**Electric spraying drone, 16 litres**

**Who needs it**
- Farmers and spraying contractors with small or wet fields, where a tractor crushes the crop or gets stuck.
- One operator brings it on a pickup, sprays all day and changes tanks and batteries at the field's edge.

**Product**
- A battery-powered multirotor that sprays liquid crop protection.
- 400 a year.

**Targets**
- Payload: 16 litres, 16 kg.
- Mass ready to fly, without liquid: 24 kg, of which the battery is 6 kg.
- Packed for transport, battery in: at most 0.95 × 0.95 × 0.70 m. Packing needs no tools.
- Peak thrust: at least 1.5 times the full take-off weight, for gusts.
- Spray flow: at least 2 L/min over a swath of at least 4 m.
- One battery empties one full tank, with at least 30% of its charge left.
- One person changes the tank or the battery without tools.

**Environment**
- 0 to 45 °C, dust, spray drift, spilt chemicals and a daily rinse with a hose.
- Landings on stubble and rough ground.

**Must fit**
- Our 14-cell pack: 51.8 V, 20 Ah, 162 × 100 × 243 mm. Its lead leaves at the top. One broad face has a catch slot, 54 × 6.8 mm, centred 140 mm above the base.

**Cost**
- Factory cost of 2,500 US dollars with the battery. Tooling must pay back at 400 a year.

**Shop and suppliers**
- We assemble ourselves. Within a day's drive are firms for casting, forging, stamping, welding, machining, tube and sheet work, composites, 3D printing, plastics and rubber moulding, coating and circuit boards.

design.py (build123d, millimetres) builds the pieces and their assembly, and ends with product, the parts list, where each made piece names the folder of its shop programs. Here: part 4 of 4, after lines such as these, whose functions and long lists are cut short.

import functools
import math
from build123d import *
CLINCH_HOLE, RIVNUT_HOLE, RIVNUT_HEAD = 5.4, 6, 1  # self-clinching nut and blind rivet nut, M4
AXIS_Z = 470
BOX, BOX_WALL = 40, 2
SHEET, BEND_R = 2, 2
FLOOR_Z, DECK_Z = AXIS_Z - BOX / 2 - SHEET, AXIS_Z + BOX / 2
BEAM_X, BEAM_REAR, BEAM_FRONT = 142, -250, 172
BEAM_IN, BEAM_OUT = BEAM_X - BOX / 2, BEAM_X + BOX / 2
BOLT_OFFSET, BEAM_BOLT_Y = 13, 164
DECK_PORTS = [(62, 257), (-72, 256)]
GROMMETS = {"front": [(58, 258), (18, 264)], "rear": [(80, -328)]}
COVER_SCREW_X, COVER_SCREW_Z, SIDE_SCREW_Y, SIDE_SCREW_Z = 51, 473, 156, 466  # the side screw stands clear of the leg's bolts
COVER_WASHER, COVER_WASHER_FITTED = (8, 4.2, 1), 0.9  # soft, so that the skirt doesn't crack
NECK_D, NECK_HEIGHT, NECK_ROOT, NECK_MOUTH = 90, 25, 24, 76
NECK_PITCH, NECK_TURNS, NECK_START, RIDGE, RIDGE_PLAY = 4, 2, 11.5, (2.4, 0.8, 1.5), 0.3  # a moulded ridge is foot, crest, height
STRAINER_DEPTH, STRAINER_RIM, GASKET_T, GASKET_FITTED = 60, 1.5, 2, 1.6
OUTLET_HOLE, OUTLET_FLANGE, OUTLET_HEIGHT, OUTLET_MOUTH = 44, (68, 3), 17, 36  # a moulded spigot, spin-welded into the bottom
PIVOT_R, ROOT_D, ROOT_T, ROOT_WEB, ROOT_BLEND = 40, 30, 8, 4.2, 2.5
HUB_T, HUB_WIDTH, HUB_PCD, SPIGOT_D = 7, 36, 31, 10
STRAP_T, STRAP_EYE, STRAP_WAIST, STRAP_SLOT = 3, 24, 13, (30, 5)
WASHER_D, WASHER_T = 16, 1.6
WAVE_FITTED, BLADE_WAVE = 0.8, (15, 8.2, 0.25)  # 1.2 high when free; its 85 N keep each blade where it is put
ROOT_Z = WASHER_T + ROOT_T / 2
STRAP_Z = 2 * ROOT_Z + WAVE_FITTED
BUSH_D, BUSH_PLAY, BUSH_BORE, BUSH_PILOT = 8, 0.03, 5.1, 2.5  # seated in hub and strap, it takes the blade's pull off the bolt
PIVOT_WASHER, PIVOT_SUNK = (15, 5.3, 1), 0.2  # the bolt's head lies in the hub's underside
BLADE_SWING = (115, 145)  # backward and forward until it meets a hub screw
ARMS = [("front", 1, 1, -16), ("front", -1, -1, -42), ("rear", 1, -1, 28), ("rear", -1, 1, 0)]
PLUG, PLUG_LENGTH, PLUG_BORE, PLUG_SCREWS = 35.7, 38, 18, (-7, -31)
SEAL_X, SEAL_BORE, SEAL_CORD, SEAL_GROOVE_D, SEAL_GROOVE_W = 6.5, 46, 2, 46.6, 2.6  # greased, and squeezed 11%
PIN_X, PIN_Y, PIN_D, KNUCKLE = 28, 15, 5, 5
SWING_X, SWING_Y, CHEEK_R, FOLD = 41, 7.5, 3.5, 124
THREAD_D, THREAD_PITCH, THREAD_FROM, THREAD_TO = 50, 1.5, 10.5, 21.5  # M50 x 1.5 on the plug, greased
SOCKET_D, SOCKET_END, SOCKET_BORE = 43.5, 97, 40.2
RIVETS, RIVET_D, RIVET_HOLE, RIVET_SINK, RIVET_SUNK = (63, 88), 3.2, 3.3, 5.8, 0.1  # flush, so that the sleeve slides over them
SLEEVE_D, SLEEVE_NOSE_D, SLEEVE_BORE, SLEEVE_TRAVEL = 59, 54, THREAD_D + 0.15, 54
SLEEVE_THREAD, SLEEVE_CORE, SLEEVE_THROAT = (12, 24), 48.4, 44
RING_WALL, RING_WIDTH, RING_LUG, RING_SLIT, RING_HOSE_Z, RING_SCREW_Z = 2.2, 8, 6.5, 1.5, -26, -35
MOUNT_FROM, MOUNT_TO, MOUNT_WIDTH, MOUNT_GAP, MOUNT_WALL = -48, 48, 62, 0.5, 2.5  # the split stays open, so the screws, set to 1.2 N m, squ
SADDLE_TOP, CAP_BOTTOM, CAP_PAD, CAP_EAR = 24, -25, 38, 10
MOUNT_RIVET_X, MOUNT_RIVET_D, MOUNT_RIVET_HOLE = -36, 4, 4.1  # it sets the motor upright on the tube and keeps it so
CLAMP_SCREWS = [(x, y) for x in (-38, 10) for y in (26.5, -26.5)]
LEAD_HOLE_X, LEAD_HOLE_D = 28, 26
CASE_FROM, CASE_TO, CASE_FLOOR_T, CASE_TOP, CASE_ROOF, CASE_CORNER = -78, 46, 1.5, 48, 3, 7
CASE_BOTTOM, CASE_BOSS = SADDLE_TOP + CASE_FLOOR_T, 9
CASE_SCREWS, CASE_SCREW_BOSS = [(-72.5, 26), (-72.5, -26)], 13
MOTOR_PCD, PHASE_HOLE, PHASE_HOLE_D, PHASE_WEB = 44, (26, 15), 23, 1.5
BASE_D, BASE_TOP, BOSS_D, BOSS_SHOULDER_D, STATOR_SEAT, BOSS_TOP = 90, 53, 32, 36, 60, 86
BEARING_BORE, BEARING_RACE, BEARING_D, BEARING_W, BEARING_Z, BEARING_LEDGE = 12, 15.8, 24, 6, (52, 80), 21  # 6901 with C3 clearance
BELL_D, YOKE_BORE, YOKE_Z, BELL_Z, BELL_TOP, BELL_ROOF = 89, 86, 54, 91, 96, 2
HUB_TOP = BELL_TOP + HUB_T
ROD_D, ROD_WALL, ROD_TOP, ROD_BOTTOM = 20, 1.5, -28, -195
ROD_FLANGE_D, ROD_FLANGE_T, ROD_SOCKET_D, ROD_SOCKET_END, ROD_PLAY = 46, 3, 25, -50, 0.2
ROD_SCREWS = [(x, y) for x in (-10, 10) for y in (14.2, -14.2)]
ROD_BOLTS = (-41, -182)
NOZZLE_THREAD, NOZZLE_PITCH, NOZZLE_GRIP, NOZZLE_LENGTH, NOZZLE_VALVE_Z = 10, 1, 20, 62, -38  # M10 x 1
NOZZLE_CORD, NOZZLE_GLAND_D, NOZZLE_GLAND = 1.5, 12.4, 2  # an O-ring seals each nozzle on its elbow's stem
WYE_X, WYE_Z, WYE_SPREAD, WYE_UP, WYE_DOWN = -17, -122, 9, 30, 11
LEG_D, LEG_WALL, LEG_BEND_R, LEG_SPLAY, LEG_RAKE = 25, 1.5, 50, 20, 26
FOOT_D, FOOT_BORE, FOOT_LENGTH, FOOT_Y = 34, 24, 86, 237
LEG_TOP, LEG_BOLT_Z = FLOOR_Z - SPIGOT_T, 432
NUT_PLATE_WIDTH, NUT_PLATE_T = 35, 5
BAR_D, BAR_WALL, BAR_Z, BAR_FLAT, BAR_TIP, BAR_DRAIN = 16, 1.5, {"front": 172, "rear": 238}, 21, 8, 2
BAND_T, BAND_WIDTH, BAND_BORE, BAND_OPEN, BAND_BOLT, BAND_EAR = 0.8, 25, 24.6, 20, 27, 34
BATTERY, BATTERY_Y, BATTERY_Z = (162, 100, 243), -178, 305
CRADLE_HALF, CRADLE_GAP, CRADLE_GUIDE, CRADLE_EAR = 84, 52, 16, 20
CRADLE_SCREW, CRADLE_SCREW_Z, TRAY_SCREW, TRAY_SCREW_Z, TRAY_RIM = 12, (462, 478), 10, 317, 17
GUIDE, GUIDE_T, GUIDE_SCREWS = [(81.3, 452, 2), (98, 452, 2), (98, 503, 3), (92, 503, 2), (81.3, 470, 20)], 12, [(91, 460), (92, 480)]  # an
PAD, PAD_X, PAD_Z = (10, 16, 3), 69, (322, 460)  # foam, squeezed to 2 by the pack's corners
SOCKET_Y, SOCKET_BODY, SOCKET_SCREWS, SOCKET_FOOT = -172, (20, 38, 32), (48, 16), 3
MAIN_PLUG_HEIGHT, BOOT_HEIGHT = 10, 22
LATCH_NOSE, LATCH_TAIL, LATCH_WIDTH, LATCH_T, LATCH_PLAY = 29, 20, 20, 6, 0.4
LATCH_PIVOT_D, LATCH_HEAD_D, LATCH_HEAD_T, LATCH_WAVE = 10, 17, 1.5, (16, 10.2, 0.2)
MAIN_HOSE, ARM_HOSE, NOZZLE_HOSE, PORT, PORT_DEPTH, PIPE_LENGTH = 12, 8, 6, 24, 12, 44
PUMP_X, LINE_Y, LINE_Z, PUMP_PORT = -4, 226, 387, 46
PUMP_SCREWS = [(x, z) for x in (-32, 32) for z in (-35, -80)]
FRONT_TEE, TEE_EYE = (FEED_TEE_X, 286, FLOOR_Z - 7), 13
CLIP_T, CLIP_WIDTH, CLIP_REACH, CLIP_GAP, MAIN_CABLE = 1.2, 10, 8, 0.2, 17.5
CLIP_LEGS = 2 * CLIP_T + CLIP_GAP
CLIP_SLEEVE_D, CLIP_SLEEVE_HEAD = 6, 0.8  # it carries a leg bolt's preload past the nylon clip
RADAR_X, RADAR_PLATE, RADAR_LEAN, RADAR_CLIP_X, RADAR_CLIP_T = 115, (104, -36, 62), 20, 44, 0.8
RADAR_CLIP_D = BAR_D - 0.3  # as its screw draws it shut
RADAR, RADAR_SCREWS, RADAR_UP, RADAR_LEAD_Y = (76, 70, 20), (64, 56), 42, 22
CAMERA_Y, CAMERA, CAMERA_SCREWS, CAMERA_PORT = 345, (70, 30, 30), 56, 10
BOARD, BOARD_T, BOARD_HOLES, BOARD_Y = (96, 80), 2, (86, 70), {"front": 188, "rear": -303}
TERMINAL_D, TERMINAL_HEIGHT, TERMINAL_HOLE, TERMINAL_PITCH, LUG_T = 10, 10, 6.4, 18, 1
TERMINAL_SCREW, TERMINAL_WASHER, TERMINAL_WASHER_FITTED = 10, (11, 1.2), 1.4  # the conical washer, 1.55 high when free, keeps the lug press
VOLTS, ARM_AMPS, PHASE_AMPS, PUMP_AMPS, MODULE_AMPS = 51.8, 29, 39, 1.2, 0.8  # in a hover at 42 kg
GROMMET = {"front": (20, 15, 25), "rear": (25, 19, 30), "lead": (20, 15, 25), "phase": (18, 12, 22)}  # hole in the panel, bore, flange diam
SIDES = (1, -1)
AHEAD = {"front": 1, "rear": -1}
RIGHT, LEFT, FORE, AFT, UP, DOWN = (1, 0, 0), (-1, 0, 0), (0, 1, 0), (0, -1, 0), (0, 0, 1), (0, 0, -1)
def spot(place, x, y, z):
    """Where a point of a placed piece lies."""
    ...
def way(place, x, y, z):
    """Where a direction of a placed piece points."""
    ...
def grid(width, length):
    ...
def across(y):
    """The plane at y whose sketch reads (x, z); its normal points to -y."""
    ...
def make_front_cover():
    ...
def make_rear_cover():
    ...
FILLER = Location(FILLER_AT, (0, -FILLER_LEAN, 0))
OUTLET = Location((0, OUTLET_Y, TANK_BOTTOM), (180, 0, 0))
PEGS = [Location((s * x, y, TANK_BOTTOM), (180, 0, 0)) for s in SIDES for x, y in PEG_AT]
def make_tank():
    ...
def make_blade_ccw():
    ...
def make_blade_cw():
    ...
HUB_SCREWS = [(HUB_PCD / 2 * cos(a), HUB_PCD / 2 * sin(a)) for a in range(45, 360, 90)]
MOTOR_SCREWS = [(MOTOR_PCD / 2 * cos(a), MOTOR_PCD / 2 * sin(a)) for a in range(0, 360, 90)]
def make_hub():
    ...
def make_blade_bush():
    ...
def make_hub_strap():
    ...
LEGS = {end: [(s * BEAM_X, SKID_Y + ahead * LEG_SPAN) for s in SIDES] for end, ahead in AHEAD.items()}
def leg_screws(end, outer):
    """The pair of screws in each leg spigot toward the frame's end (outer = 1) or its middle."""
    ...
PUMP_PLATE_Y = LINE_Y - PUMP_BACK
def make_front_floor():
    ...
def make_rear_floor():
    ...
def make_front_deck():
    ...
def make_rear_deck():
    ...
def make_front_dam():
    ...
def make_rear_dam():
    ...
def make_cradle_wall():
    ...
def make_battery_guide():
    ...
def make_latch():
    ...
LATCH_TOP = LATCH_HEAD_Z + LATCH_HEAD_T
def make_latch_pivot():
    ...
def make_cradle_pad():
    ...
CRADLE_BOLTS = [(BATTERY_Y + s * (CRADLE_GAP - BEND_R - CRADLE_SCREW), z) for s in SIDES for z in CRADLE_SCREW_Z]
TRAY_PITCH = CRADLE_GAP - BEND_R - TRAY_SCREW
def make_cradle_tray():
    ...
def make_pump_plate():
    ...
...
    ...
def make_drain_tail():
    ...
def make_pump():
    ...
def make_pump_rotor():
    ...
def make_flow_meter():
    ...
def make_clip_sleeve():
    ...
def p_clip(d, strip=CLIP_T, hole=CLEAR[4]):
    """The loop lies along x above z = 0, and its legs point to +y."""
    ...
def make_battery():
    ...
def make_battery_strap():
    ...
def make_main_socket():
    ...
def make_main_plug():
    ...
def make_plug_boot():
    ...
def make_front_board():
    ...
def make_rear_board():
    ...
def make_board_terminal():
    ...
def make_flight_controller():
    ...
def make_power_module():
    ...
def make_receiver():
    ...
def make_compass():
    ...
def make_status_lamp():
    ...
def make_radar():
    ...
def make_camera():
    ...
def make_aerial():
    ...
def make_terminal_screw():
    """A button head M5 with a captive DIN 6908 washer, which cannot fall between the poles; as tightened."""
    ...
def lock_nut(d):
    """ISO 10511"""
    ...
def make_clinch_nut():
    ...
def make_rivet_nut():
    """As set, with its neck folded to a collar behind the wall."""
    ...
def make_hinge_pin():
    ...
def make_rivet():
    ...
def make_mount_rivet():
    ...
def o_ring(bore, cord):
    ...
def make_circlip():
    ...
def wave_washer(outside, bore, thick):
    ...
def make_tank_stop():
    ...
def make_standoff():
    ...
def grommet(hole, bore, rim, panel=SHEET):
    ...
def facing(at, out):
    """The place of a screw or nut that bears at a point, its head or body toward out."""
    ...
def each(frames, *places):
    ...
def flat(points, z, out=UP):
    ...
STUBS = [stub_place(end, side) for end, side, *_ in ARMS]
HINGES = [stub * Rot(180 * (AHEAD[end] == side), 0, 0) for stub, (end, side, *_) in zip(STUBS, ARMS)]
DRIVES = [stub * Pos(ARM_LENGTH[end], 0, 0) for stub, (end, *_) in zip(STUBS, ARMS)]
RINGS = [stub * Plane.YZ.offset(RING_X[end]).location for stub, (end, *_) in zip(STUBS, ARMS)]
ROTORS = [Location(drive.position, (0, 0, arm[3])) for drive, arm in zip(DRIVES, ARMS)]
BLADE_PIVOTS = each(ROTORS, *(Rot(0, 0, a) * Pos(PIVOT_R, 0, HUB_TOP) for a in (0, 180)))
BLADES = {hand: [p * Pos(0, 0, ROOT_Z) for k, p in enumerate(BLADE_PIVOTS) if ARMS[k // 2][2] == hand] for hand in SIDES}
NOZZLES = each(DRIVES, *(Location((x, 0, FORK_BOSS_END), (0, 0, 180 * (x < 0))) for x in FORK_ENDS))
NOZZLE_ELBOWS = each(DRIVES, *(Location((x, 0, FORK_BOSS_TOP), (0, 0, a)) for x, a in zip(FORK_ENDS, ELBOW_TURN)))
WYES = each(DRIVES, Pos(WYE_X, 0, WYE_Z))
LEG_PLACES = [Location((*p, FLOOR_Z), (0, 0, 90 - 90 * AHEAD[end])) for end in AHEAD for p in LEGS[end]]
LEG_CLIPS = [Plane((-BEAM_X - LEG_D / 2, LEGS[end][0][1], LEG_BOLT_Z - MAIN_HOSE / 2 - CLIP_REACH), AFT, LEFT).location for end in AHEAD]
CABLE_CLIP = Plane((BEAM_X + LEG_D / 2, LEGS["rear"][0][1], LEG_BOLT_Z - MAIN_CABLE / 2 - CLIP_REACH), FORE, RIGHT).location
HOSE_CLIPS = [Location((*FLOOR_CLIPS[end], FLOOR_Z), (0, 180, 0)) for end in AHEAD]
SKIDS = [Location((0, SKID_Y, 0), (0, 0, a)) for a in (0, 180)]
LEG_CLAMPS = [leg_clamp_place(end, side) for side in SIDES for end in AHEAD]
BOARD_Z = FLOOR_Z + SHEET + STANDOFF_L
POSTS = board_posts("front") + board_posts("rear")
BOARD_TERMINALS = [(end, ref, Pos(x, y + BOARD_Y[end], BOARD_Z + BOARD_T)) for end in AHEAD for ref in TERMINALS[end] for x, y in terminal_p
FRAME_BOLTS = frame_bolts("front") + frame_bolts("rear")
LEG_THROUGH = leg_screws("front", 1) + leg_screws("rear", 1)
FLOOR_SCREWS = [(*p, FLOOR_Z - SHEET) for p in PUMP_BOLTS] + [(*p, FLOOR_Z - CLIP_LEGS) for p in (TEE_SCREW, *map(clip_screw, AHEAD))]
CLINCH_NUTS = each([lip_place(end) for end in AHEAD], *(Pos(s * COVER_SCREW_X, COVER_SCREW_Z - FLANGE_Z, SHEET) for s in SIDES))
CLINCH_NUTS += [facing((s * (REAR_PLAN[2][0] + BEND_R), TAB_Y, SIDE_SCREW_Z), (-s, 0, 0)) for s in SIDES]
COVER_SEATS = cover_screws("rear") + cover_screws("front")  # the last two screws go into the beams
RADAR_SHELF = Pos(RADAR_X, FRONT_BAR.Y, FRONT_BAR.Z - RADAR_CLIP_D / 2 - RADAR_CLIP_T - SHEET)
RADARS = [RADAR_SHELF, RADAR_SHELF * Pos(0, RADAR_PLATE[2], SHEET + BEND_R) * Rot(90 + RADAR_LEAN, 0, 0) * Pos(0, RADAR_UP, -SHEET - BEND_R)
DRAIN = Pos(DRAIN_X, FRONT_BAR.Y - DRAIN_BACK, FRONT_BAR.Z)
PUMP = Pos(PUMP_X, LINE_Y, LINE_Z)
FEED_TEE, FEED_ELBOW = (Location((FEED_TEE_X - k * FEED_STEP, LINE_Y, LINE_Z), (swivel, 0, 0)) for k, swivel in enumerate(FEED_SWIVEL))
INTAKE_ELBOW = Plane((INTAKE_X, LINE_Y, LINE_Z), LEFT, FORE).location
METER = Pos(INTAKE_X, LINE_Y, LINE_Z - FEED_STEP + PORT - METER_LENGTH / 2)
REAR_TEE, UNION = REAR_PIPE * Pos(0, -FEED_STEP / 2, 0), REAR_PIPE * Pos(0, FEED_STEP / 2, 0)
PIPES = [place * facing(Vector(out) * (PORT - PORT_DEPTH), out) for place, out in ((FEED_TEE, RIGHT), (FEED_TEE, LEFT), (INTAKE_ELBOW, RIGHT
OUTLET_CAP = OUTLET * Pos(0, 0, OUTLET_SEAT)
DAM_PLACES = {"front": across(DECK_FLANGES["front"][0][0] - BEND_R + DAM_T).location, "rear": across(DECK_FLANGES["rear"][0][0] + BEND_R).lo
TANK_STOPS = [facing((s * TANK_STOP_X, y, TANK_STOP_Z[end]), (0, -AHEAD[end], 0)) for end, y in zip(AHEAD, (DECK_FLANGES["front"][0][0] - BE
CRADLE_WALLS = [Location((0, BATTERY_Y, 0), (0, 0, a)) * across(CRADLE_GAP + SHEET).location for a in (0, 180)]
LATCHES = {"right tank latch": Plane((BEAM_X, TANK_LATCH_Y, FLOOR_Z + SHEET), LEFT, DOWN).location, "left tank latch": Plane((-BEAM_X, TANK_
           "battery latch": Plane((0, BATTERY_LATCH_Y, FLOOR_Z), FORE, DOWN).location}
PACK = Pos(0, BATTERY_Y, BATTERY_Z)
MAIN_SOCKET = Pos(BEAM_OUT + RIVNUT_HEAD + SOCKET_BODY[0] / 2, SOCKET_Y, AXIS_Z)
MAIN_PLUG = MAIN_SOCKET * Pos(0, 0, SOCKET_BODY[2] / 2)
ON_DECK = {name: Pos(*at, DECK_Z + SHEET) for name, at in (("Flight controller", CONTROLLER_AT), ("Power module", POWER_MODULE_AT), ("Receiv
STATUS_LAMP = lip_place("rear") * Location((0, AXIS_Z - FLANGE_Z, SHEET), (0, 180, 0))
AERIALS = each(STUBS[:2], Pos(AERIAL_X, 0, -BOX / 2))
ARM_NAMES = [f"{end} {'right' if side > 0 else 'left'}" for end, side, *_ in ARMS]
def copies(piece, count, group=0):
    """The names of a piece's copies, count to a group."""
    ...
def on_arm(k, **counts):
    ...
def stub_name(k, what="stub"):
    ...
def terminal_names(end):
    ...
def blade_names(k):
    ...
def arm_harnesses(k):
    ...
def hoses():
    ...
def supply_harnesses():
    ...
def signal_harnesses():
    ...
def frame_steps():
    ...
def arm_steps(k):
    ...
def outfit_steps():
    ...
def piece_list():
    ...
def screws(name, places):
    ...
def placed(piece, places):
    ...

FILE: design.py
# ---------------------------------------------------------------- bodies and joints

def arm_bodies(k):
    name = ARM_NAMES[k]
    arm = on_arm(k, Hinge_socket=1, Rivet=4, Hose_ring=1, Ring_screw=1, Ring_nut=1, Saddle=1, Clamp_cap=1, Clamp_screw=4, Case_floor=1, Controller_case=1, Speed_controller=1,
                 Motor_screw=4, Motor_base=1, Bearing_outer=2, Stator_core=1, Stator_winding=1, Arm_lamp=1, Rod_flange=1, Rod_screw=4, Nozzle_rod=1, Rod_bolt=2, Rod_nut=2,
                 Nozzle_fork=1, Wye=1, Wye_bolt=1, Wye_nut=1, Nozzle_elbow=2, Nozzle_seal=2, Nozzle_body=2, Nozzle_cap=2,
                 Mount_rivet=1, Case_screw=2, Case_nut=2, Lead_grommet=1, Phase_grommet=1)
    rotor = on_arm(k, Motor_bell=1, Motor_shaft=1, Magnet_ring=1, Bearing_inner=2, Circlip=1, Hub=1, Hub_screw=4, Blade_bush=2, Blade_washer=4, Wave_washer=2, Hub_strap=1,
                   Blade_screw=2, Pivot_washer=2, Blade_nut=2)
    return {f"{name} arm": [stub_name(k, "tube"), *arm], f"{name} sleeve": on_arm(k, Lock_sleeve=1), f"{name} rotor": rotor,
            **{f"{name} blade {i + 1}": [copy] for i, copy in enumerate(blade_names(k))}}

UNSCREWED = 360 * SLEEVE_TRAVEL / THREAD_PITCH


def stowed(k):
    """The rotor and blade angles that lay both blades side by side, in line with the arm."""
    (*_, hand, bearing), name, along = ARMS[k], ARM_NAMES[k], STUBS[k].orientation.Z
    return {f"{name} rotor": round(hand * (along - 90 * hand - bearing)) % 360, f"{name} blade 1": 90, f"{name} blade 2": -90}


def arm_joints(k):
    name, hinge, spin = ARM_NAMES[k], HINGES[k], (0, 0, ARMS[k][2])
    return [
        {"name": f"{name} fold", "type": "hinge", "on": "frame", "moves": f"{name} arm", "at": spot(hinge, PIN_X, PIN_Y, 0), "axis": way(hinge, *UP), "range": [0, FOLD],
         "holds_by": [f"Hinge pin-{k + 1}", f"Hinge socket-{k + 1}"],
         "after": {f"{name} lock": UNSCREWED, **stowed(k), **stowed((k + 2) % 4)}},  # both propellers of that side are laid together first
        {"name": f"{name} lock", "type": "screw", "on": f"{name} arm", "moves": f"{name} sleeve", "at": spot(hinge, SLEEVE_THREAD[0], 0, 0), "axis": way(hinge, *RIGHT),
         "pitch": THREAD_PITCH, "range": [0, UNSCREWED], "comes_out": True},  # off its thread after seven turns, it is slid the rest of the way
        {"name": f"{name} rotor", "type": "hinge", "on": f"{name} arm", "moves": f"{name} rotor", "at": spot(DRIVES[k], 0, 0, STATOR_SEAT), "axis": spin},
        *({"name": f"{name} blade {i + 1}", "type": "hinge", "on": f"{name} rotor", "moves": f"{name} blade {i + 1}", "at": spot(BLADE_PIVOTS[2 * k + i], 0, 0, ROOT_Z),
           "axis": spin, "range": [-BLADE_SWING[0], BLADE_SWING[1]], "holds_by": [f"Blade washer-{4 * k + 2 * i + 2}", blade_names(k)[i]]} for i in range(2)),
    ]


LOCKED = [("Hub screw", 4, "Motor bell"), ("Motor screw", 4, "Motor base"), ("Clamp screw", 4, "Controller case"),
          ("Rod screw", 4, "Clamp cap"), ("Plug screw", 8, "Hinge plug"), ("Leg screw", 2, "Nut plate")]


def arm_joins(k):
    n, carbon = k + 1, stub_name(k, "tube")
    return [
        [f"Hinge pin-{n}", f"Hinge plug-{n}", "press"], [carbon, f"Hinge socket-{n}", "glue"], [f"Hose ring-{n}", carbon, "clamp"], [f"Saddle-{n}", carbon, "clamp"], [f"Clamp cap-{n}", carbon, "clamp"],
        [f"Arm lamp-{n}", f"Saddle-{n}", "glue"], [f"Speed controller-{n}", f"Controller case-{n}", "glue"], [f"Stator core-{n}", f"Motor base-{n}", "glue"],
        [f"Case floor-{n}", f"Controller case-{n}", "glue"],  # bedded in silicone, which seals the case
        [f"Phase grommet-{n}", f"Controller case-{n}", "snap"], [f"Lead grommet-{n}", f"Case floor-{n}", "snap"],
        [f"Magnet ring-{n}", f"Motor bell-{n}", "press"], [f"Motor shaft-{n}", f"Motor bell-{n}", "press"],
        [f"Magnet ring-{n}", f"Motor bell-{n}", "glue"],  # retaining compound on the primed spigot and its shoulder
        *([ring, f"Motor base-{n}", "glue"] for ring in on_arm(k, Bearing_outer=2)), *([ring, f"Motor shaft-{n}", "press"] for ring in on_arm(k, Bearing_inner=2)),
        *([screw, f"{tapped}-{n}", "glue"] for name, count, tapped in LOCKED for screw in copies(name, count, k)),  # threadlocker, which a key undoes
    ]


PIPE_ENDS = [("Pump-1", "Feed tee-1"), ("Feed tee-1", "Elbow-1"), ("Pump-1", "Elbow-2"), ("Elbow-2", "Flow meter-1"), ("Rear tee-1", "Union-1")]


def show():
    every = lambda joint, value, arms=range(4): {f"{ARM_NAMES[k]} {joint}": value for k in arms}
    parked = {joint: angle + 2160 * joint.endswith("rotor") for k in range(4) for joint, angle in stowed(k).items()}
    return [{"move": {**every("rotor", 2160), "pump": 2160}, "seconds": 3, "steady": True}, {"move": {**parked, **every("lock", UNSCREWED)}, "seconds": 1.2},
            {"move": every("fold", FOLD, (2, 3)), "seconds": 1.2}, {"move": every("fold", FOLD, (0, 1)), "seconds": 1.2}]


if __name__ == "__main__":
    nut3, nut4, latches = lock_nut(3), lock_nut(4), list(LATCHES.values())
    cradle_nuts = [facing((s * BEAM_IN, y, z), (-s, 0, 0)) for s in SIDES for y, z in CRADLE_BOLTS]
    socket_nuts = [facing((BEAM_OUT, SOCKET_Y + y, AXIS_Z + z), RIGHT) for y, z in grid(*SOCKET_SCREWS)]
    tray_screws = [facing((s * (CRADLE_HALF - SHEET), BATTERY_Y + t * TRAY_PITCH, TRAY_SCREW_Z), (-s, 0, 0)) for s in SIDES for t in SIDES]
    cover_seats = [facing(*seat) for seat in COVER_SEATS]
    leg_seats = [facing((s * (BEAM_X + LEG_D / 2), LEGS[end][0][1], LEG_BOLT_Z), (s, 0, 0)) for s in SIDES for end in AHEAD]  # all but the first hold a clip
    assembly = Compound(children=[
        Pos(0, 0, FLOOR_Z) * make_front_floor(),  # Front floor-1
        Pos(0, 0, FLOOR_Z) * make_rear_floor(),  # Rear floor-1
        Pos(0, 0, DECK_Z) * make_front_deck(),  # Front deck-1
        Pos(0, 0, DECK_Z) * make_rear_deck(),  # Rear deck-1
        Pos(BEAM_X, 0, AXIS_Z) * make_right_beam(),  # Right beam-1
        Pos(-BEAM_X, 0, AXIS_Z) * make_left_beam(),  # Left beam-1
        *placed(make_front_stub(), STUBS[:2]),  # Front stub
        *placed(make_rear_stub(), STUBS[2:]),  # Rear stub
        *placed(make_frame_spacer(), flat(FRAME_BOLTS, FLOOR_Z + SHEET + BOX_WALL)),  # Frame spacer
        *screws("Frame bolt", flat(FRAME_BOLTS, FLOOR_Z, DOWN)),  # Frame bolt
        *placed(nut4, flat(FRAME_BOLTS + LEG_THROUGH, DECK_Z + SHEET)),  # Frame nut
        *screws("Floor screw", [facing(p, DOWN) for p in FLOOR_SCREWS]),  # Floor screw
        *placed(nut4, flat([p[:2] for p in FLOOR_SCREWS], FLOOR_Z + SHEET)),  # Floor nut
        *placed(grommet(*GROMMET["front"]), flat(GROMMETS["front"], FLOOR_Z + SHEET) + flat(DECK_PORTS, DECK_Z + SHEET)),  # Front grommet
        Pos(*GROMMETS["rear"][0], FLOOR_Z + SHEET) * grommet(*GROMMET["rear"]),  # Rear grommet-1
        *placed(make_clinch_nut(), CLINCH_NUTS),  # Clinch nut
        DAM_PLACES["front"] * make_front_dam(),  # Front dam-1
        DAM_PLACES["rear"] * make_rear_dam(),  # Rear dam-1
        Location() * make_front_cover(),  # Front cover-1
        Location() * make_rear_cover(),  # Rear cover-1
        *placed(tube(*COVER_WASHER), cover_seats),  # Cover washer
        *screws("Cover screw", each(cover_seats[:-2], Pos(0, 0, COVER_WASHER_FITTED))),  # Cover screw
        *screws("Flank screw", each(cover_seats[-2:], Pos(0, 0, COVER_WASHER_FITTED))),  # Flank screw
        *placed(make_leg_spigot(), LEG_PLACES),  # Leg spigot
        *placed(make_nut_plate(), each(LEG_PLACES, Pos(0, 0, SHEET + BOX_WALL))),  # Nut plate
        *placed(make_leg_spacer(), flat(LEG_THROUGH, FLOOR_Z + SHEET + BOX_WALL + NUT_PLATE_T)),  # Leg spacer
        *screws("Leg bolt", flat(LEG_THROUGH, LEG_TOP, DOWN)),  # Leg bolt
        *screws("Leg screw", flat(leg_screws("front", -1) + leg_screws("rear", -1), LEG_TOP, DOWN)),  # Leg screw
        *placed(make_skid(), SKIDS),  # Skid
        *placed(make_foot_sleeve(), each(SKIDS, *(facing((skid_points()[2].X, s * FOOT_Y, FOOT_D / 2), FORE) for s in SIDES))),  # Foot sleeve
        *screws("Spigot bolt", leg_seats[:1] + each(leg_seats[1:], Pos(0, 0, CLIP_LEGS + CLIP_SLEEVE_HEAD))),  # Spigot bolt
        *placed(nut4, each(leg_seats, facing((0, 0, -LEG_D), DOWN))),  # Spigot nut
        *placed(make_leg_clamp(), LEG_CLAMPS),  # Leg clamp
        crossbar_place("front") * make_front_crossbar(),  # Front crossbar-1
        crossbar_place("rear") * make_rear_crossbar(),  # Rear crossbar-1
        *screws("Crossbar bolt", each(LEG_CLAMPS, facing((BAND_BOLT, BAR_WALL + BAND_T, 0), FORE))),  # Crossbar bolt
        *placed(nut4, each(LEG_CLAMPS, facing((BAND_BOLT, -BAR_WALL - BAND_T, 0), AFT))),  # Crossbar nut
        *placed(make_cradle_wall(), CRADLE_WALLS),  # Cradle wall
        *placed(make_battery_guide(), each(CRADLE_WALLS, Pos(0, 0, SHEET), Location((0, 0, SHEET + GUIDE_T), (0, 180, 0)))),  # Battery guide
        *screws("Guide screw", each(CRADLE_WALLS, *flat([(s * x, z) for s in SIDES for x, z in GUIDE_SCREWS], 0, DOWN))),  # Guide screw
        *placed(make_cradle_pad(), each(CRADLE_WALLS, *(Pos(s * PAD_X, z, SHEET) for s in SIDES for z in PAD_Z))),  # Cradle pad
        PACK * Pos(0, 0, -SHEET) * make_cradle_tray(),  # Cradle tray-1
        *placed(make_rivet_nut(), cradle_nuts + [facing((s * BEAM_OUT, SIDE_SCREW_Y, SIDE_SCREW_Z), (s, 0, 0)) for s in SIDES] + socket_nuts + latches),  # Rivet nut
        *placed(make_latch(), latches),  # Latch
        *placed(wave_washer(*LATCH_WAVE), each(latches, Pos(0, 0, LATCH_T))),  # Latch washer
        *placed(make_latch_pivot(), latches),  # Latch pivot
        *screws("Latch screw", each(latches, Pos(0, 0, LATCH_TOP))),  # Latch screw
        *screws("Cradle screw", each(cradle_nuts, Pos(0, 0, RIVNUT_HEAD + SHEET))),  # Cradle screw
        *screws("Tray screw", tray_screws),  # Tray screw
        *placed(nut3, each(tray_screws, facing((0, 0, -2 * SHEET), DOWN))),  # Tray nut
        PACK * make_battery(),  # Battery-1
        PACK * Pos(0, 0, BATTERY[2] - 6) * make_battery_strap(),  # Battery strap-1
        MAIN_SOCKET * make_main_socket(),  # Main socket-1
        *screws("Socket screw", each(socket_nuts, Pos(0, 0, RIVNUT_HEAD + SOCKET_FOOT))),  # Socket screw
        MAIN_PLUG * make_main_plug(),  # Main plug-1
        MAIN_PLUG * Pos(0, 0, MAIN_PLUG_HEIGHT) * make_plug_boot(),  # Plug boot-1
        Location() * make_tank(),  # Tank-1
        *placed(make_tank_foot(), PEGS),  # Tank foot
        *placed(make_tank_stop(), TANK_STOPS),  # Tank stop
        FILLER * Pos(0, 0, NECK_HEIGHT) * make_strainer_gasket(),  # Strainer gasket-1
        FILLER * Pos(0, 0, NECK_HEIGHT + GASKET_FITTED) * make_strainer(),  # Strainer-1
        FILLER * Pos(0, 0, CAP_SEAT - GASKET_FITTED) * make_filler_gasket(),  # Filler gasket-1
        FILLER * Pos(0, 0, CAP_SEAT) * make_filler_cap(),  # Filler cap-1
        OUTLET * make_outlet_spigot(),  # Outlet spigot-1
        OUTLET * Pos(0, 0, OUTLET_HEIGHT) * make_outlet_gasket(),  # Outlet gasket-1
        OUTLET_CAP * make_outlet_cap(),  # Outlet cap-1
        across(PUMP_PLATE_Y).location * make_pump_plate(),  # Pump plate-1
        PUMP * make_pump(),  # Pump-1
        PUMP * make_pump_rotor(),  # Pump rotor-1
        *screws("Pump screw", [facing((PUMP_X + x, PUMP_PLATE_Y - SHEET, LINE_Z + z), AFT) for x, z in PUMP_SCREWS]),  # Pump screw
        *placed(make_pipe(), PIPES),  # Pipe
        *placed(make_elbow(), [FEED_ELBOW, INTAKE_ELBOW]),  # Elbow
        FEED_TEE * make_feed_tee(),  # Feed tee-1
        Pos(*FRONT_TEE) * make_front_tee(),  # Front tee-1
        REAR_TEE * make_rear_tee(),  # Rear tee-1
        UNION * make_union(),  # Union-1
        METER * make_flow_meter(),  # Flow meter-1
        DRAIN * make_drain_cock(),  # Drain cock-1
        DRAIN * facing((0, 0, PORT_DEPTH - PORT), DOWN) * make_drain_tail(),  # Drain tail-1
        *placed(p_clip(MAIN_HOSE, hole=CLIP_SLEEVE_D + 0.2), LEG_CLIPS),  # Leg clip
        CABLE_CLIP * p_clip(MAIN_CABLE, hole=CLIP_SLEEVE_D + 0.2),  # Cable clip-1
        *placed(make_clip_sleeve(), leg_seats[1:]),  # Clip sleeve
        *placed(p_clip(ARM_HOSE), HOSE_CLIPS),  # Hose clip
        RADAR_SHELF * make_radar_plate(),  # Radar plate-1
        RADARS[0] * make_radar(),  # Terrain radar-1
        RADARS[1] * make_radar(),  # Obstacle radar-1
        *screws("Radar screw", each(RADARS, *flat(grid(*RADAR_SCREWS), SHEET))),  # Radar screw
        *placed(p_clip(RADAR_CLIP_D, RADAR_CLIP_T), [RADAR_SHELF * Pos(s * RADAR_CLIP_X, 0, SHEET) for s in SIDES]),  # Radar clip
        *screws("Radar bolt", each([RADAR_SHELF], *flat(RADAR_CLIP_SCREWS, SHEET + 2 * RADAR_CLIP_T + CLIP_GAP))),  # Radar bolt
        *placed(nut4, each([RADAR_SHELF], *flat(RADAR_CLIP_SCREWS, 0, DOWN))),  # Radar nut
        Pos(0, CAMERA_Y, FLOOR_Z) * make_camera(),  # Camera-1
        *screws("Camera screw", flat([(s * CAMERA_SCREWS / 2, CAMERA_Y) for s in SIDES], FLOOR_Z + SHEET)),  # Camera screw
        *placed(make_aerial(), AERIALS),  # Aerial
        *placed(make_standoff(), flat(POSTS, FLOOR_Z + SHEET)),  # Standoff
        Pos(0, BOARD_Y["front"], BOARD_Z) * make_front_board(),  # Front board-1
        Pos(0, BOARD_Y["rear"], BOARD_Z) * make_rear_board(),  # Rear board-1
        *placed(make_board_terminal(), [place for *_, place in BOARD_TERMINALS]),  # Board terminal
        *placed(make_terminal_screw(), [place * Pos(0, 0, TERMINAL_HEIGHT + LUG_T + TERMINAL_WASHER_FITTED) for *_, place in BOARD_TERMINALS]),  # Terminal screw
        *screws("Board screw", flat(POSTS, FLOOR_Z, DOWN) + flat(POSTS, BOARD_Z + BOARD_T)),  # Board screw
        ON_DECK["Flight controller"] * make_flight_controller(),  # Flight controller-1
        ON_DECK["Power module"] * make_power_module(),  # Power module-1
        ON_DECK["Receiver"] * make_receiver(),  # Receiver-1
        ON_DECK["Compass"] * make_compass(),  # Compass-1
        STATUS_LAMP * make_status_lamp(),  # Status lamp-1
        *placed(make_hinge_plug(), HINGES),  # Hinge plug
        *screws("Plug screw", each(STUBS, *(facing((x, s * BOLT_OFFSET, z * BOX / 2), (0, 0, z)) for x in PLUG_SCREWS for s in SIDES for z in SIDES))),  # Plug screw
        *placed(o_ring(SEAL_BORE, SEAL_CORD), each(HINGES, facing((SEAL_X, 0, 0), RIGHT))),  # Sleeve seal
        *placed(make_hinge_pin(), each(HINGES, Pos(PIN_X, PIN_Y))),  # Hinge pin
        *placed(make_hinge_socket(), HINGES),  # Hinge socket
        *placed(make_lock_sleeve(), HINGES),  # Lock sleeve
        *placed(make_front_tube(), STUBS[:2]),  # Front tube
        *placed(make_rear_tube(), STUBS[2:]),  # Rear tube
        *placed(make_rivet(), each(STUBS, *(facing((x, s * (SOCKET_D / 2 - RIVET_SUNK), 0), (0, s, 0)) for s in SIDES for x in RIVETS))),  # Rivet
        *placed(make_hose_ring(), RINGS),  # Hose ring
        *screws("Ring screw", each(RINGS, facing((RING_LUG / 2, RING_SCREW_Z, 0), RIGHT))),  # Ring screw
        *placed(nut3, each(RINGS, facing((-RING_LUG / 2, RING_SCREW_Z, 0), LEFT))),  # Ring nut
        *placed(make_saddle(), DRIVES),  # Saddle
        *placed(make_clamp_cap(), DRIVES),  # Clamp cap
        *placed(make_mount_rivet(), each(DRIVES, facing((MOUNT_RIVET_X, 0, CAP_BOTTOM), DOWN))),  # Mount rivet
        *screws("Clamp screw", each(DRIVES, *flat(CLAMP_SCREWS, -MOUNT_GAP - CAP_EAR, DOWN))),  # Clamp screw
        *placed(make_case_floor(), each(DRIVES, Pos(0, 0, SADDLE_TOP))),  # Case floor
        *placed(make_controller_case(), DRIVES),  # Controller case
        *screws("Case screw", each(DRIVES, *flat(CASE_SCREWS, CASE_TOP))),  # Case screw
        *placed(nut3, each(DRIVES, *flat(CASE_SCREWS, SADDLE_TOP, DOWN))),  # Case nut
        *placed(grommet(*GROMMET["lead"], CASE_FLOOR_T), each(DRIVES, Pos(LEAD_HOLE_X, 0, CASE_BOTTOM))),  # Lead grommet
        *placed(grommet(*GROMMET["phase"], PHASE_WEB), each(DRIVES, Pos(*PHASE_HOLE, CASE_TOP))),  # Phase grommet
        *placed(make_speed_controller(), DRIVES),  # Speed controller
        *placed(make_arm_lamp(), DRIVES),  # Arm lamp
        *placed(make_motor_base(), DRIVES),  # Motor base
        *screws("Motor screw", each(DRIVES, *flat(MOTOR_SCREWS, CASE_TOP - CASE_ROOF, DOWN))),  # Motor screw
        *placed(make_stator_core(), DRIVES),  # Stator core
        *placed(make_stator_winding(), DRIVES),  # Stator winding
        *placed(tube(BEARING_D, BEARING_RACE + 0.6, BEARING_W), each(DRIVES, *(Pos(0, 0, z) for z in BEARING_Z))),  # Bearing outer
        *placed(tube(BEARING_RACE, BEARING_BORE, BEARING_W), each(ROTORS, *(Pos(0, 0, z) for z in BEARING_Z))),  # Bearing inner
        *placed(make_motor_shaft(), ROTORS),  # Motor shaft
        *placed(make_circlip(), each(ROTORS, Pos(0, 0, BEARING_Z[0]))),  # Circlip
        *placed(make_motor_bell(), ROTORS),  # Motor bell
        *placed(make_magnet_ring(), ROTORS),  # Magnet ring
        *placed(make_hub(), each(ROTORS, Pos(0, 0, BELL_TOP))),  # Hub
        *screws("Hub screw", each(ROTORS, *flat(HUB_SCREWS, HUB_TOP))),  # Hub screw
        *placed(make_blade_bush(), each(BLADE_PIVOTS, Pos(0, 0, -BUSH_PILOT))),  # Blade bush
        *placed(tube(WASHER_D, BUSH_D + 0.4, WASHER_T), each(BLADE_PIVOTS, Pos(0, 0, 0), Pos(0, 0, WASHER_T + ROOT_T))),  # Blade washer
        *placed(wave_washer(*BLADE_WAVE), each(BLADE_PIVOTS, Pos(0, 0, 2 * ROOT_Z))),  # Wave washer
        *placed(make_blade_ccw(), BLADES[1]),  # Blade CCW
        *placed(make_blade_cw(), BLADES[-1]),  # Blade CW
        *placed(make_hub_strap(), each(ROTORS, Pos(0, 0, HUB_TOP + STRAP_Z))),  # Hub strap
        *screws("Blade screw", each(BLADE_PIVOTS, facing((0, 0, PIVOT_SUNK - HUB_T), DOWN))),  # Blade screw
        *placed(tube(*PIVOT_WASHER), each(BLADE_PIVOTS, Pos(0, 0, STRAP_Z + STRAP_T))),  # Pivot washer
        *placed(lock_nut(5), each(BLADE_PIVOTS, Pos(0, 0, STRAP_Z + STRAP_T + PIVOT_WASHER[2]))),  # Blade nut
        *placed(make_rod_flange(), DRIVES),  # Rod flange
        *screws("Rod screw", each(DRIVES, *flat(ROD_SCREWS, CAP_BOTTOM - ROD_FLANGE_T, DOWN))),  # Rod screw
        *placed(make_nozzle_rod(), DRIVES),  # Nozzle rod
        *screws("Rod bolt", each(DRIVES, *(facing((0, ROD_SOCKET_D / 2, z), FORE) for z in ROD_BOLTS))),  # Rod bolt
        *placed(nut3, each(DRIVES, *(facing((0, -ROD_SOCKET_D / 2, z), AFT) for z in ROD_BOLTS))),  # Rod nut
        *placed(make_nozzle_fork(), DRIVES),  # Nozzle fork
        *placed(make_wye(), WYES),  # Wye
        *screws("Wye bolt", each(WYES, facing((WYE_X + ROD_D / 2, 0, 0), LEFT))),  # Wye bolt
        *placed(nut3, each(DRIVES, facing((ROD_D / 2, 0, WYE_Z), RIGHT))),  # Wye nut
        *placed(make_nozzle_elbow(), NOZZLE_ELBOWS),  # Nozzle elbow
        *placed(o_ring(NOZZLE_THREAD, NOZZLE_CORD), each(NOZZLES, Pos(0, 0, -NOZZLE_GLAND / 2))),  # Nozzle seal
        *placed(make_nozzle_body(), NOZZLES),  # Nozzle body

        *placed(make_nozzle_cap(), each(NOZZLES, Pos(0, 0, -NOZZLE_LENGTH))),  # Nozzle cap
    ])

    product = {
        "name": "16 litre agricultural spraying quadcopter",
        "yearly": 400,
        "pieces": piece_list(),
        "bodies": {"frame": ["Front floor-1"], **{name: body for k in range(4) for name, body in arm_bodies(k).items()},
                   "pump rotor": ["Pump rotor-1"], "filler cap": ["Filler cap-1", "Filler gasket-1"], "battery": ["Battery-1", "Battery strap-1", "Main plug-1", "Plug boot-1"],
                   **{name: [f"Latch-{k + 1}"] for k, name in enumerate(LATCHES)}},
        "joins": [
            *(join for k in range(4) for join in arm_joins(k)),
            *([nut, "Front floor-1" if k < 2 else "Rear floor-1", "press"] for k, nut in enumerate(copies("Clinch nut", 6))),
            *([f"Pipe-{k + 1}", end, "press"] for k, ends in enumerate(PIPE_ENDS) for end in ends), ["Drain tail-1", "Drain cock-1", "press"],  # push-in collets and their seals
            *([ring, "Front floor-1" if k < 2 else "Front deck-1", "snap"] for k, ring in enumerate(copies("Front grommet", 4))), ["Rear grommet-1", "Rear floor-1", "snap"],
            ["Leg clip-2", "Pipe-5", "clamp"], ["Drain cock-1", "Front crossbar-1", "snap"], *([clip, "Front crossbar-1", "clamp"] for clip in copies("Radar clip", 2)),
            *([f"Leg clamp-{k + 1}", f"Skid-{k // 2 + 1}", "clamp"] for k in range(4)), *([f"Foot sleeve-{k + 1}", f"Skid-{k // 2 + 1}", "press"] for k in range(4)),
            *([foot, "Tank-1", "press"] for foot in copies("Tank foot", 4)), ["Tank-1", "Right beam-1", "rests"], ["Tank-1", "Left beam-1", "rests"],  # two latches hold it down
            ["Outlet spigot-1", "Tank-1", "weld"], ["Strainer gasket-1", "Tank-1", "rests"], ["Strainer-1", "Strainer gasket-1", "rests"], ["Filler gasket-1", "Filler cap-1", "press"],
            *([f"{name}-1", "Front deck-1", "glue"] for name in ON_DECK), ["Status lamp-1", "Rear floor-1", "glue"],  # on adhesive foam pads
            *([stop, wall, "glue"] for stop, wall in zip(copies("Tank stop", 4), ["Front deck-1"] * 2 + ["Cradle wall-1"] * 2)),
            *([pad, f"Cradle wall-{k // 4 + 1}", "glue"] for k, pad in enumerate(copies("Cradle pad", 8))), *([f"{end} dam-1", f"{end} deck-1", "glue"] for end in ("Front", "Rear")),
            *([terminal, f"{end.title()} board-1", "solder"] for end in AHEAD for terminal in terminal_names(end)),
        ],
        "joints": [
            *(joint for k in range(4) for joint in arm_joints(k)),
            {"name": "pump", "type": "hinge", "on": "frame", "moves": "pump rotor", "at": spot(PUMP, 0, 0, -60), "axis": UP},
            {"name": "filler cap", "type": "screw", "on": "frame", "moves": "filler cap", "at": spot(FILLER, 0, 0, NECK_HEIGHT), "axis": way(FILLER, *UP), "pitch": NECK_PITCH, "range": [0, 1800], "comes_out": True},
            {"name": "battery", "type": "slide", "on": "frame", "moves": "battery", "at": spot(PACK, 0, 0, 60), "axis": UP, "range": [0, 250], "comes_out": True,
             "after": {"battery latch": 90}, "holds_by": "hand"},  # unlatched, it is lifted by its strap; its plug is pulled first and hangs on the lead
            *({"name": name, "type": "hinge", "on": "frame", "moves": name, "at": spot(place, 0, 0, LATCH_T / 2), "axis": UP, "holds_by": [f"Latch washer-{k + 1}", f"Latch-{k + 1}"]}
              for k, (name, place) in enumerate(LATCHES.items())),
        ],
        "stops": [{"joint": f"{name} fold", "at": angle, "between": [f"Hinge socket-{k + 1}", f"Hinge plug-{k + 1}"]} for k, name in enumerate(ARM_NAMES) for angle in (0, FOLD)],
        # 100 rpm a volt is 0.095 N m an ampere: 39 A lift 103 N at 3400 rpm in a full hover, the rated 44 A lift 117 N, and 65 A for seconds 170 N at 4300 rpm
        "drives": [*({"joint": f"{name} rotor", "by": [f"Stator core-{k + 1}", f"Magnet ring-{k + 1}"], "rated": 4.2, "peak": 6.2, "speed": 25800} for k, name in enumerate(ARM_NAMES)),
                   {"joint": "pump", "by": ["Pump-1", "Pump rotor-1"], "rated": 0.15, "peak": 0.3, "speed": 18000}],
        "tools": [{"on": "Tank-1", "at": [0, 0, 410], "payload_kg": 16}],
        "carries": [{"on": ["Tank-1"], "newtons": 157}],
        "balances": True,
        "harnesses": [*supply_harnesses(), *(h for k in range(4) for h in arm_harnesses(k)), *signal_harnesses(), *hoses()],
        "order": [*frame_steps(), *(step for k in range(4) for step in arm_steps(k)), *outfit_steps()],
        "show": show(),
        "spec": {"grams": 24000, "volts": VOLTS,  # 18 kg empty and the 6 kg battery
                 "flows": [{"of": "water", "in": spot(OUTLET, 0, 0, -20), "out": spot(METER, 0, 0, 0), "bore": 5},
                           {"of": "water", "bar": 3.5, "in": spot(METER, 0, 0, 0), "out": spot(NOZZLES[0], 0, 0, NOZZLE_VALVE_Z), "bore": 3}],
                 "loads": [{"on": hub, "newtons": 172, "way": UP} for hub in copies("Hub", 4)]},  # peak thrust
    }
